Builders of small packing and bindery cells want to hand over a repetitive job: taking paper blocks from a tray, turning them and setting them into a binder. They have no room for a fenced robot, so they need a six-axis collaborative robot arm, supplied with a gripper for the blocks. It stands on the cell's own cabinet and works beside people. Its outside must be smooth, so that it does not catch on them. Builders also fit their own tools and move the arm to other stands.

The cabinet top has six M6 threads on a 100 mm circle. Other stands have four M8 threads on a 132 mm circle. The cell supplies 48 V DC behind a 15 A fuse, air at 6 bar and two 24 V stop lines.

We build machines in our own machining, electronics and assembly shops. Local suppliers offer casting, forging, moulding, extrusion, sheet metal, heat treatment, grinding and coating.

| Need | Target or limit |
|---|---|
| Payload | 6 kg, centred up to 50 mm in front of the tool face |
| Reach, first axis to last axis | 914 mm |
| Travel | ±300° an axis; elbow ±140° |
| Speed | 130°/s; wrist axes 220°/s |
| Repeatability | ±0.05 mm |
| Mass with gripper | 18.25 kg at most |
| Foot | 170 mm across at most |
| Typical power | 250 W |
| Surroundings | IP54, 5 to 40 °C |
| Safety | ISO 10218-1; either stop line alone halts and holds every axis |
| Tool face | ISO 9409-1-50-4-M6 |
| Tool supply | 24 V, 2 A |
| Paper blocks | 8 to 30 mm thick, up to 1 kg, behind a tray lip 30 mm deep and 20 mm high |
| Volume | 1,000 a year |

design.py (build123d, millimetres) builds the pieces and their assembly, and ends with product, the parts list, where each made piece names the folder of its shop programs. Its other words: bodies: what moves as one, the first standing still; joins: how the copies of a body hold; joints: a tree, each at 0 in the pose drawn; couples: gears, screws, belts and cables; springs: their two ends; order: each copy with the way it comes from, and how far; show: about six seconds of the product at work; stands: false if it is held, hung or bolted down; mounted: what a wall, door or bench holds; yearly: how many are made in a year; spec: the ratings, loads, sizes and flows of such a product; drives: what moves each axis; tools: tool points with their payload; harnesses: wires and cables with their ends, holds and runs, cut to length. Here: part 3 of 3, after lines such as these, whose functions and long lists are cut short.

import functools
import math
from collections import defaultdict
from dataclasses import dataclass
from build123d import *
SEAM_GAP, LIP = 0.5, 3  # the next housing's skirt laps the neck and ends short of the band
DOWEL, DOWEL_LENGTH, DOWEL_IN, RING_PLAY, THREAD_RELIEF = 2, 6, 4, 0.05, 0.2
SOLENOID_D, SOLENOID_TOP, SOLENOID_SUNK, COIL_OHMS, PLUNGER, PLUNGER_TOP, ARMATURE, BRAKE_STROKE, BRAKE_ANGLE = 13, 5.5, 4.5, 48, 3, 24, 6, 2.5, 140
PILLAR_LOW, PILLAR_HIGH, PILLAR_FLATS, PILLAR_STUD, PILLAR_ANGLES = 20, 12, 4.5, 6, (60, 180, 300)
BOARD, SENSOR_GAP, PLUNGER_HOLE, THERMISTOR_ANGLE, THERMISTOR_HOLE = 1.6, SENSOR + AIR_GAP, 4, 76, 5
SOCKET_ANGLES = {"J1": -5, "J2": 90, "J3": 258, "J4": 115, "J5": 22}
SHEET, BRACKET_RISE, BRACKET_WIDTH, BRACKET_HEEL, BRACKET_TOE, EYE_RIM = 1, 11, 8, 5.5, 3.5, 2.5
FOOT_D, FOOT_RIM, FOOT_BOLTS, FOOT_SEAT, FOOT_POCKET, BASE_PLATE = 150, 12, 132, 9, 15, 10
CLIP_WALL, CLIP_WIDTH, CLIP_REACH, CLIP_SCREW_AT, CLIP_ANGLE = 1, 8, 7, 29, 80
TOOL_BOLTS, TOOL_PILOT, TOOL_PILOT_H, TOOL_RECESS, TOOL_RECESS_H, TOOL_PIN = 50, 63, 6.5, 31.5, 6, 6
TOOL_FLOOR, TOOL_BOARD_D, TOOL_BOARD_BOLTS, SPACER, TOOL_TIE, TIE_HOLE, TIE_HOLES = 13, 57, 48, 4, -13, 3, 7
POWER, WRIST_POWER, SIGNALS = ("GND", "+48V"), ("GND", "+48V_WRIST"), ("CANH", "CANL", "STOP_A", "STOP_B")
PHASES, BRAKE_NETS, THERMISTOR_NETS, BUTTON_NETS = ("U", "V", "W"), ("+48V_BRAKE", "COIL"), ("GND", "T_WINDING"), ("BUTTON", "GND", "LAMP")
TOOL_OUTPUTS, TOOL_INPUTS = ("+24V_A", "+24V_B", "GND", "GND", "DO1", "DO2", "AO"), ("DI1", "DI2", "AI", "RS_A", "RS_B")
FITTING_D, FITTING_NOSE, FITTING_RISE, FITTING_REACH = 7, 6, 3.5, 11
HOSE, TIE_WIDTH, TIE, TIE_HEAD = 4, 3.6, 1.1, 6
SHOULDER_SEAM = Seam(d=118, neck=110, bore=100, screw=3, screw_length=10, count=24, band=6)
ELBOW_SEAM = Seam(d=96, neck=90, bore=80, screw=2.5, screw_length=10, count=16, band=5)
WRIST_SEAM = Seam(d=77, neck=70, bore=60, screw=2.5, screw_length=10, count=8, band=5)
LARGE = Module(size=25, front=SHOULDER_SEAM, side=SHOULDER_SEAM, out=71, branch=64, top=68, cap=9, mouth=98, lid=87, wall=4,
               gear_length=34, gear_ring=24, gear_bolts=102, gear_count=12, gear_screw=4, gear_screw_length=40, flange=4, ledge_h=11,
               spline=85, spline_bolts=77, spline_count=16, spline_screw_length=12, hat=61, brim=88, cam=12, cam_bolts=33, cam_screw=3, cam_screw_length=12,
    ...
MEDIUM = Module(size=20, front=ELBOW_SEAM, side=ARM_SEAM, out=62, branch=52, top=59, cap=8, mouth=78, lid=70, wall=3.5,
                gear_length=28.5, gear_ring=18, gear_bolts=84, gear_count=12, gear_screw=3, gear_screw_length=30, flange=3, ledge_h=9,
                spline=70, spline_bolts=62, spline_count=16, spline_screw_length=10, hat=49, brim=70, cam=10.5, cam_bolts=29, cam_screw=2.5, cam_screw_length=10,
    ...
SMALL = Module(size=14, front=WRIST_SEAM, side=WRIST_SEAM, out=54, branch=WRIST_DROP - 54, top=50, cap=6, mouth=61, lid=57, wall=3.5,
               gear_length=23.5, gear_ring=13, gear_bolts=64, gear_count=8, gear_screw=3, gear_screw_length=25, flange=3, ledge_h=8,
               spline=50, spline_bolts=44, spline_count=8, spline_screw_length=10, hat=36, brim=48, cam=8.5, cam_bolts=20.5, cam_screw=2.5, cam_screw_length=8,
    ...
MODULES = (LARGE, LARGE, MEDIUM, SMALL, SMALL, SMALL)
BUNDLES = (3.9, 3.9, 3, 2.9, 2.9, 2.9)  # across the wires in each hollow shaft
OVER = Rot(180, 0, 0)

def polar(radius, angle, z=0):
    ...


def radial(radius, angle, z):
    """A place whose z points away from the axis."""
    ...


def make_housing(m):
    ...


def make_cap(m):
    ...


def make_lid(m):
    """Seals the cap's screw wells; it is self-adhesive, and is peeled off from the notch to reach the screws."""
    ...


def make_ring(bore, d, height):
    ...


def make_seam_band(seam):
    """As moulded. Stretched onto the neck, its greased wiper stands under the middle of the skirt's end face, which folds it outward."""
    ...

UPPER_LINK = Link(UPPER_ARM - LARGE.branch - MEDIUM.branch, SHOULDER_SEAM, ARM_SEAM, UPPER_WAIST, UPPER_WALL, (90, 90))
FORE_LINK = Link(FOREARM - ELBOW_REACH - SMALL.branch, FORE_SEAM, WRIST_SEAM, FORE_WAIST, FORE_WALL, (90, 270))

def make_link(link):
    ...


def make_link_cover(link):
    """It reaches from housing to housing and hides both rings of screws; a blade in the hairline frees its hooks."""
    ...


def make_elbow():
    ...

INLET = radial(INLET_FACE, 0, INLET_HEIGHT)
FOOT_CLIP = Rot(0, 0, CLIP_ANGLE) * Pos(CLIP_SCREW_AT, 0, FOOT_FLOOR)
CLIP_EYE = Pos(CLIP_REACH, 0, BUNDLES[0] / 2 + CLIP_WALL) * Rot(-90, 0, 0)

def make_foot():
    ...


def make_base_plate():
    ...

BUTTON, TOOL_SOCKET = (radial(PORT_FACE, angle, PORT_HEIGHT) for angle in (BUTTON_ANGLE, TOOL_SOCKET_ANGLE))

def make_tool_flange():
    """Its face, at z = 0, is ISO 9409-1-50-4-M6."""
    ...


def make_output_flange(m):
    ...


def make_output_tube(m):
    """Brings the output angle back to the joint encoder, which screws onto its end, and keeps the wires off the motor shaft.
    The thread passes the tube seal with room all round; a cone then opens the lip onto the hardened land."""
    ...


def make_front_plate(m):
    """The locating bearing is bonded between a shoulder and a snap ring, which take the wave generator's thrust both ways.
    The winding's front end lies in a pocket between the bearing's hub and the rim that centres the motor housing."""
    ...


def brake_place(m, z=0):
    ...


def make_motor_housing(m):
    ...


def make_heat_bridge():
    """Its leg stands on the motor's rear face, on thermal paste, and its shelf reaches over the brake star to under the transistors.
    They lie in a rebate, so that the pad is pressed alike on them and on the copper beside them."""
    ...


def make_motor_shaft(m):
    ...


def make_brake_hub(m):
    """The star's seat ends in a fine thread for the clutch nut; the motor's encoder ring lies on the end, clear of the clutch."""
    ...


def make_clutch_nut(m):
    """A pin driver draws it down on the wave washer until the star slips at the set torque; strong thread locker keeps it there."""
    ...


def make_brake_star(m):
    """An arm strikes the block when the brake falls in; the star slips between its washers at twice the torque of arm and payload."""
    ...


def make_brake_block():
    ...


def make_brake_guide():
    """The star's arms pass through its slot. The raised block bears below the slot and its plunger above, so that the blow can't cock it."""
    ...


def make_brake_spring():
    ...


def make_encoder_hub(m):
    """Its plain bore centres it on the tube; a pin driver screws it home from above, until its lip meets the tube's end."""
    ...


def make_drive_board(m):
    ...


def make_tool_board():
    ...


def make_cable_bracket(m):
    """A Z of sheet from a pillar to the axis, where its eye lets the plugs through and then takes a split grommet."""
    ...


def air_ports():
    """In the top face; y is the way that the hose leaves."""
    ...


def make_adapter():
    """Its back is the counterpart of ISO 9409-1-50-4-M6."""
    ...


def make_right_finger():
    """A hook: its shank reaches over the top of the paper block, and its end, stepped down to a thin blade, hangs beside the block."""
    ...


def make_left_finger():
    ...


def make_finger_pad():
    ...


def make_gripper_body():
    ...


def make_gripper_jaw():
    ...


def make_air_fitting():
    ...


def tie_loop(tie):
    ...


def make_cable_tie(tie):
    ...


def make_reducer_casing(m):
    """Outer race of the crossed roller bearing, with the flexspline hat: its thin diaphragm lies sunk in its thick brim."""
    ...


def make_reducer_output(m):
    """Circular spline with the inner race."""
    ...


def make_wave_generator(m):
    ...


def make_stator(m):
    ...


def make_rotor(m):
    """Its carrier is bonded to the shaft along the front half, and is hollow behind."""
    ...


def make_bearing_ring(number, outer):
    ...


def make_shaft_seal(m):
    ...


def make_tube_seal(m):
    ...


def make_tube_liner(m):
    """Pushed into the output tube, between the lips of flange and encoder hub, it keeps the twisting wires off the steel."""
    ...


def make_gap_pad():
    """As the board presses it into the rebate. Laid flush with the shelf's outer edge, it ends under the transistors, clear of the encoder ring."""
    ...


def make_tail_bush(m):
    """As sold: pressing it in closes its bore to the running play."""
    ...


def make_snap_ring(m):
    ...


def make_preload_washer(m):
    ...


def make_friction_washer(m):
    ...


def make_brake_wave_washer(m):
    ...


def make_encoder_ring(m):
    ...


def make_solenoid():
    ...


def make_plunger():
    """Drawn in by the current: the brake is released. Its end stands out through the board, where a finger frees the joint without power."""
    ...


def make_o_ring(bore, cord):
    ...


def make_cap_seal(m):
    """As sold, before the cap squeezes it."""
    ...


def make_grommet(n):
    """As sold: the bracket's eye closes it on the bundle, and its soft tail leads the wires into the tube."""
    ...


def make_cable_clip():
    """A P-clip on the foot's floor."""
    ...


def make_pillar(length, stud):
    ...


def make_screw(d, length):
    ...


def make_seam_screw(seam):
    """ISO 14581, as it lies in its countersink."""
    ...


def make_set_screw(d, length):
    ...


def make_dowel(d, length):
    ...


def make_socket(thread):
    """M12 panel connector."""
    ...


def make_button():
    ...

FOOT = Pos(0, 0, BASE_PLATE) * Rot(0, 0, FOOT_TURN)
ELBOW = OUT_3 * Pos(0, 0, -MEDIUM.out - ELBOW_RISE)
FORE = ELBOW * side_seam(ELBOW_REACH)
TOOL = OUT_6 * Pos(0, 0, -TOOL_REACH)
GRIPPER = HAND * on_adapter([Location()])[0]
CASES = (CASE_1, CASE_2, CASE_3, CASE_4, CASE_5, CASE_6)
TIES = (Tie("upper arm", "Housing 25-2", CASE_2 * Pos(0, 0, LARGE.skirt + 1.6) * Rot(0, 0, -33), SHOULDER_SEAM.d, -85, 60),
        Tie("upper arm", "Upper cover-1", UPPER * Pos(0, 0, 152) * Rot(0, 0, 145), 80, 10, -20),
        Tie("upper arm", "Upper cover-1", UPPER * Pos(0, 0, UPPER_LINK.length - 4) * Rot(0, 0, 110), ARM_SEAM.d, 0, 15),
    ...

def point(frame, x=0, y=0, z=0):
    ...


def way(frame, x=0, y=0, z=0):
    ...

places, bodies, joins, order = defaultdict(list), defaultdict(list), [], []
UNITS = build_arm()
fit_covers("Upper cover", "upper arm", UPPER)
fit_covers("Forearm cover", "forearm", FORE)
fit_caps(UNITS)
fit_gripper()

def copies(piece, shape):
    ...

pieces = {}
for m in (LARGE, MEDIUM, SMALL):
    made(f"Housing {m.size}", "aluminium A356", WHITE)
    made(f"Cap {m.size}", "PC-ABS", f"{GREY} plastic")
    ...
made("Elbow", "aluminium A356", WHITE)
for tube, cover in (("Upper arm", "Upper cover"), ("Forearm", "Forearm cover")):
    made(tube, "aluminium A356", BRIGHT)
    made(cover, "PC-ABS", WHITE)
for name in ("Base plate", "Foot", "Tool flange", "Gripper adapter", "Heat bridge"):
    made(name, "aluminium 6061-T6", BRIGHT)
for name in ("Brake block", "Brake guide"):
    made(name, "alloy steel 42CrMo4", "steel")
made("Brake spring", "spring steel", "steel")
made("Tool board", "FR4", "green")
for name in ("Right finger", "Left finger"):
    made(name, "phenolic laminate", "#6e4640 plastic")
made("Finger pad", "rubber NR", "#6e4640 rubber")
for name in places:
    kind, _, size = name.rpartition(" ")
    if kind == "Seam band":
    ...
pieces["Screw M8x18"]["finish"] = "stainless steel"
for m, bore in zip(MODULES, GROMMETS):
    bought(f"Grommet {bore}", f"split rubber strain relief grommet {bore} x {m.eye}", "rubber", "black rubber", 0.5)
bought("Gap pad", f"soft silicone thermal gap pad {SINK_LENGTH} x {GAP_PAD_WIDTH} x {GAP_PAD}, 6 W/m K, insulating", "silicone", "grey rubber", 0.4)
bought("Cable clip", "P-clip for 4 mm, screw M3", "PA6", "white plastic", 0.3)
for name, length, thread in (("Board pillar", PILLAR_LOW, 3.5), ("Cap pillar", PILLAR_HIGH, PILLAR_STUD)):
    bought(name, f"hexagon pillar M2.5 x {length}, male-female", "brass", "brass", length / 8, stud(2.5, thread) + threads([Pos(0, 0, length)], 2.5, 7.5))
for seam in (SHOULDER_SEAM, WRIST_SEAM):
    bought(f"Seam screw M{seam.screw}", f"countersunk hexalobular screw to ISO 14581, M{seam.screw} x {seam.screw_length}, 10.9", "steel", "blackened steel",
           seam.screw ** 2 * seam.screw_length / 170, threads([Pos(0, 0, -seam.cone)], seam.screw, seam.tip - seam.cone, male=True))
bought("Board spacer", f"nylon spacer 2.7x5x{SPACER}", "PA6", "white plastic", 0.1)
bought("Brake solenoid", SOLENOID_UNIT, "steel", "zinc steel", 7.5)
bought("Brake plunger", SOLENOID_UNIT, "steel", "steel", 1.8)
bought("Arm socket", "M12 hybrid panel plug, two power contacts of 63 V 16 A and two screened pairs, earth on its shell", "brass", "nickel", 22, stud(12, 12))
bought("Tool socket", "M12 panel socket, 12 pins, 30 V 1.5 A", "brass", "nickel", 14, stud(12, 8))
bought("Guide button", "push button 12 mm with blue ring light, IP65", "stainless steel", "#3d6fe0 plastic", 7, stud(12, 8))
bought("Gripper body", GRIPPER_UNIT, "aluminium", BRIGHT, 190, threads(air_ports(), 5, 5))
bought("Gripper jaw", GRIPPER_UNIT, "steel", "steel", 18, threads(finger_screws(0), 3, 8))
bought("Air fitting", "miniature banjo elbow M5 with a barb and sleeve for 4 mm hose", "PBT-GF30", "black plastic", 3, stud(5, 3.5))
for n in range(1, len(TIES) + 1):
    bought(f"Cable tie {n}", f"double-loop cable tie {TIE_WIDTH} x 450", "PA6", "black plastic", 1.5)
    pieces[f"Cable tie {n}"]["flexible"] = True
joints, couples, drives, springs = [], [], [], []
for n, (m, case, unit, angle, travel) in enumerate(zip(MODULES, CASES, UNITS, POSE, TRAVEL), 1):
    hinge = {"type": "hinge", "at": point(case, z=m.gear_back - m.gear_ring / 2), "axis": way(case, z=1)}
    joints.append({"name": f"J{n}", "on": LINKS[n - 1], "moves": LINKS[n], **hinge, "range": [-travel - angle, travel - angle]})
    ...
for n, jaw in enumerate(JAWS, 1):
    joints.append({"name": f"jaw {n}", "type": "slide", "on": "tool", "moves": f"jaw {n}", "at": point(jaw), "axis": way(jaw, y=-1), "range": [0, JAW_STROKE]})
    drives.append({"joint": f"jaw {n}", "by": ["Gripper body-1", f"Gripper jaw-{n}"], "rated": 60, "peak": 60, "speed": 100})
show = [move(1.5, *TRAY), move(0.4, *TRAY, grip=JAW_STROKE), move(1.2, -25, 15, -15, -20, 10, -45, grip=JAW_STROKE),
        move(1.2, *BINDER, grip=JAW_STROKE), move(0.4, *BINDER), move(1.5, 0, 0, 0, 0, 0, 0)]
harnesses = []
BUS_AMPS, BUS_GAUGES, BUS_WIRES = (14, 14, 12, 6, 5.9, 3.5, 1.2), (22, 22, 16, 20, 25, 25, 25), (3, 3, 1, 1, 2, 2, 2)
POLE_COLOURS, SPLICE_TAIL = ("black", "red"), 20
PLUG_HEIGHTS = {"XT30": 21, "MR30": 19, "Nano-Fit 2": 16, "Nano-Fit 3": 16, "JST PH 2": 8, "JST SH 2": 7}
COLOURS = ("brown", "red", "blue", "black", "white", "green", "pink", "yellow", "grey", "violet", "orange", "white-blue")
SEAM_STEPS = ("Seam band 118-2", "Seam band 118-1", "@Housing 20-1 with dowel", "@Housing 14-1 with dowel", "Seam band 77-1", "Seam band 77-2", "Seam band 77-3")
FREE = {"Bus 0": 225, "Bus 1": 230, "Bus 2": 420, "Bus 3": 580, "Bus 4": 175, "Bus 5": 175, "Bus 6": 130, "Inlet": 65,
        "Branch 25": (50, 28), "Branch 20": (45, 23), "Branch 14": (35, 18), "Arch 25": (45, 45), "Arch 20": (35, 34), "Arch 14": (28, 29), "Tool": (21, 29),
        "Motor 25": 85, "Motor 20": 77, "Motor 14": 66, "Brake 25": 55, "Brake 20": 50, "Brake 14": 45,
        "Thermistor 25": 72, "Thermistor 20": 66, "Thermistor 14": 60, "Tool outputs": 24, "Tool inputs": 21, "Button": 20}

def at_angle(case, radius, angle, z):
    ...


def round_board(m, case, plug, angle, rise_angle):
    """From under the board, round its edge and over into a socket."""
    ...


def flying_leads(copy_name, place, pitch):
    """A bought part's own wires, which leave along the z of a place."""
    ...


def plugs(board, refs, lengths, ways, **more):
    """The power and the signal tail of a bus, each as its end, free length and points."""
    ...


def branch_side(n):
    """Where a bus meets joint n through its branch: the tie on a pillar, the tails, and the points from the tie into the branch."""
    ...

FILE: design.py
def tube_side(n):
    """Where a bus meets joint n through its hollow shaft: the grommet, the tails, and the points from the grommet to the output."""
    m, case, unit = MODULES[n - 1], CASES[n - 1], UNITS[n - 1]
    eye = {"by": unit["Grommet"], "after": unit["Grommet"], "at": point(case, z=m.board_top + BRACKET_RISE + SHEET / 2), "along": way(case, z=1)}
    ways = [[at_angle(case, 0.55 * m.socket_at, m.sockets[ref], m.board_top + rise)] for ref, rise in (("J2", PLUG_HEIGHTS[m.tube_plug] + 4), ("J6", BRACKET_RISE + 4))]
    tails = plugs(unit["Drive board"], ("J2", "J6"), FREE[f"Arch {m.size}"], ways, fitted_in_place=m is SMALL)
    return eye, tails, [point(case, z=m.board_at), point(case, z=-m.out - LIP)]


def foot_side():
    eye = FOOT * FOOT_CLIP * CLIP_EYE
    leads = flying_leads("Arm socket-1", FOOT * INLET * Pos(0, 0, -12) * OVER, 1.6)
    return ({"by": "Cable clip-1", "after": "Cable clip-1", "at": point(eye), "along": way(eye, z=1)}, [(leads, FREE["Inlet"], [])],
            [at_angle(FOOT, r, CLIP_ANGLE + turn, z) for r, turn, z in ((35, 45, 8), (20, 95, 9))])


def tool_side():
    z, step = TOOL_FLOOR + SPACER + BOARD + BUNDLES[5] / 2, "Guide button-1"
    ways = [[point(TOOL, 5.5, TOOL_TIE - 8, z + 1)], [point(TOOL, -5, TOOL_TIE - 6, z + 3), point(TOOL, -7, TOOL_TIE, z + 8)]]
    return ({"tie": "Tool board-1", "after": step, "at": point(TOOL, 0, TOOL_TIE, z), "along": way(TOOL, y=1)},
            plugs("Tool board-1", ("J1", "J5"), FREE["Tool"], ways, after=step), [])


def splice(plug, at):
    """A splice in a tail; it lies level with the board and points at its plug."""
    m, case, unit = next(joint for joint in zip(MODULES, CASES, UNITS) if joint[2]["Drive board"] == plug["board"])
    off = polar(m.socket_at, m.sockets[plug["ref"]]).position - (case.inverse() * Pos(*at)).position
    return {"by": "splice", "at": at, "along": way(case, *Vector(off.X, off.Y).normalized()), "body": unit["body"]}


def bus(k, *sides):
    """Where full turns twist it, each pole is several fine wires. A contact takes two; three are spliced to a short tail of AWG16."""
    ends, holds, runs, pins, wires = {}, {}, [], [], []
    nets = (POWER[0], f"{WRIST_POWER[1]}>{POWER[1]}" if k == 3 else POWER[1], *SIGNALS)
    for name, (hold, tails, _) in zip("ab", sides):
        holds[name], power = hold, f"power {name}"
        for kind, (end, length, points) in zip(("power", "signals"), tails):
            plug = f"{kind} {name}"
            ends[plug] = end
            if kind == "power" and "board" in end and BUS_WIRES[k] > 2:
                power = f"splice {name}"
                ends[power] = splice(end, points[0])
                runs.append([name, length - SPLICE_TAIL, power, SPLICE_TAIL, plug])
                wires += [[nets[n], f"{power}.{n + 1}", f"{plug}.{n + 1}", f"AWG16 PTFE flex {colour}", BUS_AMPS[k]] for n, colour in enumerate(POLE_COLOURS)]
            else:
                runs.append([name, length, *points, plug])
        pins.append([f"{power}.{pin}" if pin < 3 or len(tails) == 1 else f"signals {name}.{pin - 2}" for pin in range(1, 7)])
    runs.append({"via": ["a", FREE[f"Bus {k}"], *sides[0][2], *sides[1][2][::-1], "b"], "cover": "twisted"})
    sizes = [(f"AWG{BUS_GAUGES[k]} PTFE flex {colour}", round(BUS_AMPS[k] / BUS_WIRES[k], 2)) for colour in POLE_COLOURS]
    sizes += [(f"AWG28 PTFE flex {kind}", 0.05) for kind in ("twisted pair yellow", "twisted pair green", "orange", "violet")]
    lines = [[net, first, last, *size] for net, first, last, size in zip(nets, *pins, sizes)]
    harnesses.append({"name": f"Bus {k}", "after": SEAM_STEPS[k], "ends": ends, "holds": holds, "runs": runs, "wires": wires + lines[:2] * BUS_WIRES[k] + lines[2:]})


def lead(name, length, first, board, ref, points, wires):
    harnesses.append({"name": name, "after": board if board.startswith("Drive") else first["on"],
                      "ends": {"a": first, "b": {"board": board, "ref": ref}}, "runs": [["a", length, *points, "b"]],
                      "wires": [[net, f"a.{pin}", f"b.{pin}", size, amps] for pin, (net, size, amps) in enumerate(wires, 1)]})


for n, (m, case, unit) in enumerate(zip(MODULES, CASES, UNITS), 1):
    winding, sensor = (case * Rot(0, 0, angle) * Pos(m.lead_at, 0, m.floor - 1) for angle in (m.lead_angle, THERMISTOR_ANGLE))
    coil = case * brake_place(m) * radial(SOLENOID_D / 2, -15, 3)
    lead(f"Motor {n}", FREE[f"Motor {m.size}"], flying_leads(unit["Stator"], winding, m.lead_hole / 7), unit["Drive board"], "J3",
         [point(winding, z=m.rear_wall), at_angle(case, m.board / 2, (m.lead_angle + m.lead_rise) / 2, m.motor_back + 7),
          *round_board(m, case, m.motor_plug, m.sockets["J3"], m.lead_rise)],
         [(net, f"{m.motor_wire} {colour}", m.amps) for net, colour in zip(PHASES, ("red", "white", "black"))])
    lead(f"Brake {n}", FREE[f"Brake {m.size}"], flying_leads(unit["Solenoid"], coil, 1), unit["Drive board"], "J4",
         round_board(m, case, "JST PH 2", SOCKET_ANGLES["J4"], SOCKET_ANGLES["J4"] + 10), [(net, "AWG26 PTFE blue", 0.15) for net in BRAKE_NETS])
    lead(f"Thermistor {n}", FREE[f"Thermistor {m.size}"], flying_leads(unit["Stator"], sensor, 0.9), unit["Drive board"], "J7",
         [point(sensor, z=m.rear_wall), at_angle(case, m.board / 2, THERMISTOR_ANGLE, m.motor_back + 6), *round_board(m, case, "JST SH 2", THERMISTOR_ANGLE, THERMISTOR_ANGLE)],
         [(net, "AWG28 PTFE white", 0.002) for net in THERMISTOR_NETS])

bus(0, foot_side(), tube_side(1))
bus(1, branch_side(1), tube_side(2))
bus(2, branch_side(2), branch_side(3))
bus(3, (*tube_side(3)[:2], [*tube_side(3)[2], point(ELBOW, 12, 0, 12), point(FORE)]), branch_side(4))
bus(4, tube_side(4), branch_side(5))
bus(5, tube_side(5), branch_side(6))
bus(6, tube_side(6), tool_side())
for name, ref, nets, colours, row in (("Tool outputs", "J2", TOOL_OUTPUTS, COLOURS, -2), ("Tool inputs", "J4", TOOL_INPUTS, COLOURS[len(TOOL_OUTPUTS):], 0)):
    lead(name, FREE[name], flying_leads("Tool socket-1", TOOL * TOOL_SOCKET * Pos(row, 0, -8) * OVER, 0.8), "Tool board-1", ref, [],
         [(net, f"AWG28 PTFE {colour}", 1 if nets is TOOL_OUTPUTS else 0.1) for net, colour in zip(nets, colours)])
lead("Button", FREE["Button"], flying_leads("Guide button-1", TOOL * BUTTON * Pos(0, 0, -8) * OVER, 1), "Tool board-1", "J3", [],
     [(net, f"AWG28 PTFE {colour}", 0.01) for net, colour in zip(BUTTON_NETS, ("white", "black", "blue"))])


# Air: two hoses from the valve in the cabinet to the gripper, with a service loop in spiral wrap over J1 and J2, and one over the wrist.
# A turn takes up 400 round a large housing and 270 round a small one; each loop lets two of its joints stand at their ends at once.
# Ties 1, 6 and 7 point the hoses round the joint, the way they wind on; tie 6 leans away from the J5 housing, so that they turn back in a bow.
BASE_SLACK = 1040  # it drops straight into the cabinet, where it hangs free and is drawn out as the arm turns
WRIST_SLACK = 920
VALVE, VALVE_WAY = [-20, -130, -20], [0.3, -0.1, -1]  # under the cabinet's top
BASE_LOOP = [[-20, -140, -100], [10, -150, -250], [110, -130, -320], [180, -100, -230], [110, -85, -90], [10, -85, 5], [-50, -78, 75]]
ELBOW_LOOP = [[-75, -321, 440], [-55, -289, 480]]
WRIST_LOOP = [[-80, 150, 675], [-140, 220, 610], [-220, 260, 520], [-290, 220, 450], [-300, 150, 470], [-240, 125, 550], [-170, 130, 590], [-130, 138, 590]]
harnesses.append({
    "name": "Air",
    "ends": {"valve": {"by": "open", "at": VALVE, "out": VALVE_WAY},
             **{f"port {n}": {"on": f"Air fitting-{n}", "by": "fitting", "at": point(GRIPPER * port, 0, FITTING_REACH, FITTING_RISE), "out": way(GRIPPER * port, y=1)}
                for n, port in enumerate(air_ports(), 1)}},
    "holds": {f"tie {n}": {"by": f"Cable tie {n}-1", "at": point(tie.at * tie_loop(tie)), "along": way(tie.at * tie_loop(tie), z=1)} for n, tie in enumerate(TIES, 1)},
    "runs": [{"via": ["valve", BASE_SLACK, *BASE_LOOP, "tie 1"], "cover": "spiral"},
             ["tie 1", 174, [-76, -95, 185], "tie 2", 151, "tie 3", 276, *ELBOW_LOOP, "tie 4", 133, "tie 5", 253, [-35, 0, 630], "tie 6"],
             {"via": ["tie 6", WRIST_SLACK, *WRIST_LOOP, "tie 7"], "cover": "spiral"},
             ["tie 7", 76, "port 1"], ["tie 7", 90, "port 2"]],
    "cables": [{"kind": "black PU hose 4x2.5", "colour": "black", "d": HOSE, "from": "valve", "to": f"port {n}"} for n in (1, 2)]})

# ---------------------------------------------------------------- assembly

if __name__ == "__main__":
    assembly = Compound(children=[
        *copies("Base plate", make_base_plate()),  # Base plate
        *copies("Foot", make_foot()),  # Foot
        *copies("Upper arm", make_link(UPPER_LINK)),  # Upper arm
        *copies("Upper cover", make_link_cover(UPPER_LINK)),  # Upper cover
        *copies("Elbow", make_elbow()),  # Elbow
        *copies("Forearm", make_link(FORE_LINK)),  # Forearm
        *copies("Forearm cover", make_link_cover(FORE_LINK)),  # Forearm cover
        *copies("Tool flange", make_tool_flange()),  # Tool flange
        *copies("Tool board", make_tool_board()),  # Tool board
        *copies("Gripper adapter", make_adapter()),  # Gripper adapter
        *copies("Gripper body", make_gripper_body()),  # Gripper body

        *copies("Gripper jaw", make_gripper_jaw()),  # Gripper jaw
        *copies("Right finger", make_right_finger()),  # Right finger
        *copies("Left finger", make_left_finger()),  # Left finger
        *copies("Finger pad", make_finger_pad()),  # Finger pad
        *copies("Air fitting", make_air_fitting()),  # Air fitting
        *copies("Cable tie 1", make_cable_tie(TIES[0])),  # Cable tie 1
        *copies("Cable tie 2", make_cable_tie(TIES[1])),  # Cable tie 2
        *copies("Cable tie 3", make_cable_tie(TIES[2])),  # Cable tie 3
        *copies("Cable tie 4", make_cable_tie(TIES[3])),  # Cable tie 4
        *copies("Cable tie 5", make_cable_tie(TIES[4])),  # Cable tie 5
        *copies("Cable tie 6", make_cable_tie(TIES[5])),  # Cable tie 6
        *copies("Cable tie 7", make_cable_tie(TIES[6])),  # Cable tie 7
        *copies("Arm socket", make_socket(12)),  # Arm socket
        *copies("Tool socket", make_socket(8)),  # Tool socket
        *copies("Guide button", make_button()),  # Guide button
        *copies("Housing 25", make_housing(LARGE)),  # Housing 25
        *copies("Cap 25", make_cap(LARGE)),  # Cap 25
        *copies("Lid 25", make_lid(LARGE)),  # Lid 25
        *copies("Output flange 25", make_output_flange(LARGE)),  # Output flange 25
        *copies("Output tube 25", make_output_tube(LARGE)),  # Output tube 25
        *copies("Tube liner 25", make_tube_liner(LARGE)),  # Tube liner 25
        *copies("Reducer casing 25", make_reducer_casing(LARGE)),  # Reducer casing 25
        *copies("Reducer output 25", make_reducer_output(LARGE)),  # Reducer output 25
        *copies("Wave generator 25", make_wave_generator(LARGE)),  # Wave generator 25
        *copies("Front plate 25", make_front_plate(LARGE)),  # Front plate 25
        *copies("Motor housing 25", make_motor_housing(LARGE)),  # Motor housing 25
        *copies("Stator 25", make_stator(LARGE)),  # Stator 25
        *copies("Rotor 25", make_rotor(LARGE)),  # Rotor 25
        *copies("Motor shaft 25", make_motor_shaft(LARGE)),  # Motor shaft 25
        *copies("Shaft seal 25", make_shaft_seal(LARGE)),  # Shaft seal 25
        *copies("Tube seal 25", make_tube_seal(LARGE)),  # Tube seal 25
        *copies("Tail bush 25", make_tail_bush(LARGE)),  # Tail bush 25
        *copies("Preload washer 25", make_preload_washer(LARGE)),  # Preload washer 25
        *copies("Brake hub 25", make_brake_hub(LARGE)),  # Brake hub 25
        *copies("Brake star 25", make_brake_star(LARGE)),  # Brake star 25
        *copies("Clutch nut 25", make_clutch_nut(LARGE)),  # Clutch nut 25
        *copies("Snap ring 25", make_snap_ring(LARGE)),  # Snap ring 25
        *copies("Encoder ring 25", make_encoder_ring(LARGE)),  # Encoder ring 25
        *copies("Encoder hub 25", make_encoder_hub(LARGE)),  # Encoder hub 25
        *copies("Drive board 25", make_drive_board(LARGE)),  # Drive board 25
        *copies("Cable bracket 25", make_cable_bracket(LARGE)),  # Cable bracket 25
        *copies("Friction washer 25", make_friction_washer(LARGE)),  # Friction washer 25
        *copies("Brake wave washer 25", make_brake_wave_washer(LARGE)),  # Brake wave washer 25
        *copies("Cap seal 25", make_cap_seal(LARGE)),  # Cap seal 25
        *copies("Reducer O-ring 25", make_o_ring(*LARGE.rear_ring)),  # Reducer O-ring 25
        *copies("Output O-ring 25", make_o_ring(*LARGE.front_ring)),  # Output O-ring 25
        *copies("Housing 20", make_housing(MEDIUM)),  # Housing 20
        *copies("Cap 20", make_cap(MEDIUM)),  # Cap 20
        *copies("Lid 20", make_lid(MEDIUM)),  # Lid 20
        *copies("Output flange 20", make_output_flange(MEDIUM)),  # Output flange 20
        *copies("Output tube 20", make_output_tube(MEDIUM)),  # Output tube 20
        *copies("Tube liner 20", make_tube_liner(MEDIUM)),  # Tube liner 20
        *copies("Reducer casing 20", make_reducer_casing(MEDIUM)),  # Reducer casing 20
        *copies("Reducer output 20", make_reducer_output(MEDIUM)),  # Reducer output 20
        *copies("Wave generator 20", make_wave_generator(MEDIUM)),  # Wave generator 20
        *copies("Front plate 20", make_front_plate(MEDIUM)),  # Front plate 20
        *copies("Motor housing 20", make_motor_housing(MEDIUM)),  # Motor housing 20
        *copies("Stator 20", make_stator(MEDIUM)),  # Stator 20
        *copies("Rotor 20", make_rotor(MEDIUM)),  # Rotor 20
        *copies("Motor shaft 20", make_motor_shaft(MEDIUM)),  # Motor shaft 20
        *copies("Shaft seal 20", make_shaft_seal(MEDIUM)),  # Shaft seal 20
        *copies("Tube seal 20", make_tube_seal(MEDIUM)),  # Tube seal 20
        *copies("Tail bush 20", make_tail_bush(MEDIUM)),  # Tail bush 20
        *copies("Preload washer 20", make_preload_washer(MEDIUM)),  # Preload washer 20
        *copies("Brake hub 20", make_brake_hub(MEDIUM)),  # Brake hub 20
        *copies("Brake star 20", make_brake_star(MEDIUM)),  # Brake star 20
        *copies("Clutch nut 20", make_clutch_nut(MEDIUM)),  # Clutch nut 20
        *copies("Snap ring 20", make_snap_ring(MEDIUM)),  # Snap ring 20
        *copies("Encoder ring 20", make_encoder_ring(MEDIUM)),  # Encoder ring 20
        *copies("Encoder hub 20", make_encoder_hub(MEDIUM)),  # Encoder hub 20
        *copies("Drive board 20", make_drive_board(MEDIUM)),  # Drive board 20
        *copies("Cable bracket 20", make_cable_bracket(MEDIUM)),  # Cable bracket 20
        *copies("Friction washer 20", make_friction_washer(MEDIUM)),  # Friction washer 20
        *copies("Brake wave washer 20", make_brake_wave_washer(MEDIUM)),  # Brake wave washer 20
        *copies("Cap seal 20", make_cap_seal(MEDIUM)),  # Cap seal 20
        *copies("Reducer O-ring 20", make_o_ring(*MEDIUM.rear_ring)),  # Reducer O-ring 20
        *copies("Output O-ring 20", make_o_ring(*MEDIUM.front_ring)),  # Output O-ring 20
        *copies("Housing 14", make_housing(SMALL)),  # Housing 14
        *copies("Cap 14", make_cap(SMALL)),  # Cap 14
        *copies("Lid 14", make_lid(SMALL)),  # Lid 14
        *copies("Output flange 14", make_output_flange(SMALL)),  # Output flange 14
        *copies("Output tube 14", make_output_tube(SMALL)),  # Output tube 14
        *copies("Tube liner 14", make_tube_liner(SMALL)),  # Tube liner 14
        *copies("Reducer casing 14", make_reducer_casing(SMALL)),  # Reducer casing 14
        *copies("Reducer output 14", make_reducer_output(SMALL)),  # Reducer output 14
        *copies("Wave generator 14", make_wave_generator(SMALL)),  # Wave generator 14
        *copies("Front plate 14", make_front_plate(SMALL)),  # Front plate 14
        *copies("Motor housing 14", make_motor_housing(SMALL)),  # Motor housing 14
        *copies("Stator 14", make_stator(SMALL)),  # Stator 14
        *copies("Rotor 14", make_rotor(SMALL)),  # Rotor 14
        *copies("Motor shaft 14", make_motor_shaft(SMALL)),  # Motor shaft 14
        *copies("Shaft seal 14", make_shaft_seal(SMALL)),  # Shaft seal 14
        *copies("Tube seal 14", make_tube_seal(SMALL)),  # Tube seal 14
        *copies("Tail bush 14", make_tail_bush(SMALL)),  # Tail bush 14
        *copies("Preload washer 14", make_preload_washer(SMALL)),  # Preload washer 14
        *copies("Brake hub 14", make_brake_hub(SMALL)),  # Brake hub 14
        *copies("Brake star 14", make_brake_star(SMALL)),  # Brake star 14
        *copies("Clutch nut 14", make_clutch_nut(SMALL)),  # Clutch nut 14
        *copies("Snap ring 14", make_snap_ring(SMALL)),  # Snap ring 14
        *copies("Encoder ring 14", make_encoder_ring(SMALL)),  # Encoder ring 14
        *copies("Encoder hub 14", make_encoder_hub(SMALL)),  # Encoder hub 14
        *copies("Drive board 14", make_drive_board(SMALL)),  # Drive board 14
        *copies("Cable bracket 14", make_cable_bracket(SMALL)),  # Cable bracket 14
        *copies("Friction washer 14", make_friction_washer(SMALL)),  # Friction washer 14
        *copies("Brake wave washer 14", make_brake_wave_washer(SMALL)),  # Brake wave washer 14
        *copies("Cap seal 14", make_cap_seal(SMALL)),  # Cap seal 14
        *copies("Reducer O-ring 14", make_o_ring(*SMALL.rear_ring)),  # Reducer O-ring 14
        *copies("Output O-ring 14", make_o_ring(*SMALL.front_ring)),  # Output O-ring 14
        *copies("Seam band 118", make_seam_band(SHOULDER_SEAM)),  # Seam band 118
        *copies("Seam band 96", make_seam_band(ELBOW_SEAM)),  # Seam band 96
        *copies("Seam band 77", make_seam_band(WRIST_SEAM)),  # Seam band 77
        *copies("Bearing 6802 inner", make_bearing_ring(6802, False)),  # Bearing 6802 inner
        *copies("Bearing 6802 outer", make_bearing_ring(6802, True)),  # Bearing 6802 outer
        *copies("Bearing 6803 inner", make_bearing_ring(6803, False)),  # Bearing 6803 inner
        *copies("Bearing 6803 outer", make_bearing_ring(6803, True)),  # Bearing 6803 outer
        *copies("Bearing 6804 inner", make_bearing_ring(6804, False)),  # Bearing 6804 inner
        *copies("Bearing 6804 outer", make_bearing_ring(6804, True)),  # Bearing 6804 outer
        *copies("Bearing 6805 inner", make_bearing_ring(6805, False)),  # Bearing 6805 inner
        *copies("Bearing 6805 outer", make_bearing_ring(6805, True)),  # Bearing 6805 outer
        *copies("Bearing 6806 inner", make_bearing_ring(6806, False)),  # Bearing 6806 inner
        *copies("Bearing 6806 outer", make_bearing_ring(6806, True)),  # Bearing 6806 outer
        *copies("Brake solenoid", make_solenoid()),  # Brake solenoid
        *copies("Brake plunger", make_plunger()),  # Brake plunger
        *copies("Brake block", make_brake_block()),  # Brake block
        *copies("Brake guide", make_brake_guide()),  # Brake guide
        *copies("Brake spring", make_brake_spring()),  # Brake spring
        *copies("Board pillar", make_pillar(PILLAR_LOW, 3.5)),  # Board pillar
        *copies("Cap pillar", make_pillar(PILLAR_HIGH, PILLAR_STUD)),  # Cap pillar
        *copies("Cable clip", make_cable_clip()),  # Cable clip
        *copies("Board spacer", make_ring(2.7, 5, SPACER)),  # Board spacer
        *copies("Heat bridge", make_heat_bridge()),  # Heat bridge
        *copies("Gap pad", make_gap_pad()),  # Gap pad
        *copies("Grommet 3.1", make_grommet(1)),  # Grommet 3.1
        *copies("Grommet 2.4", make_grommet(3)),  # Grommet 2.4
        *copies("Grommet 2.3", make_grommet(4)),  # Grommet 2.3
        *copies("Seam screw M3", make_seam_screw(SHOULDER_SEAM)),  # Seam screw M3
        *copies("Seam screw M2.5", make_seam_screw(WRIST_SEAM)),  # Seam screw M2.5
        *copies("Set screw M3x5", make_set_screw(3, 5)),  # Set screw M3x5
        *copies("Dowel 2x6", make_dowel(DOWEL, DOWEL_LENGTH)),  # Dowel 2x6
        *copies("Dowel 4x16", make_dowel(4, 16)),  # Dowel 4x16
        *copies("Dowel 6x12", make_dowel(6, 12)),  # Dowel 6x12
        *copies("Screw M2.5x8", make_screw(2.5, 8)),  # Screw M2.5x8
        *copies("Screw M2.5x10", make_screw(2.5, 10)),  # Screw M2.5x10
        *copies("Screw M2.5x12", make_screw(2.5, 12)),  # Screw M2.5x12
        *copies("Screw M3x6", make_screw(3, 6)),  # Screw M3x6
        *copies("Screw M3x10", make_screw(3, 10)),  # Screw M3x10
        *copies("Screw M3x12", make_screw(3, 12)),  # Screw M3x12
        *copies("Screw M3x25", make_screw(3, 25)),  # Screw M3x25
        *copies("Screw M3x30", make_screw(3, 30)),  # Screw M3x30
        *copies("Screw M4x12", make_screw(4, 12)),  # Screw M4x12
        *copies("Screw M4x16", make_screw(4, 16)),  # Screw M4x16
        *copies("Screw M4x40", make_screw(4, 40)),  # Screw M4x40
        *copies("Screw M6x10", make_screw(6, 10)),  # Screw M6x10
        *copies("Screw M8x18", make_screw(8, 18)),  # Screw M8x18
    ])

product = {
    "name": "Six-axis collaborative robot arm, 6 kg, 914 mm",
    "yearly": 1000,
    "pieces": pieces,
    "bodies": bodies,
    "joins": joins,
    "joints": joints,
    "couples": couples,
    "drives": drives,
    "springs": springs,
    "tools": [{"on": "Tool flange-1", "at": point(TOOL), "payload_kg": 6}],
    "harnesses": harnesses,
    "order": order,
    "show": show,
    "stands": False,
    "mounted": ["Base plate-1"],
    "spec": {"grams": 17500 + 750, "volts": 48, "watts": 250, "ip": 54,
             "mates": [["Tool flange-1", f"PCD {TOOL_BOLTS}"], ["Foot-1", f"PCD {FOOT_BOLTS}"]]},
}
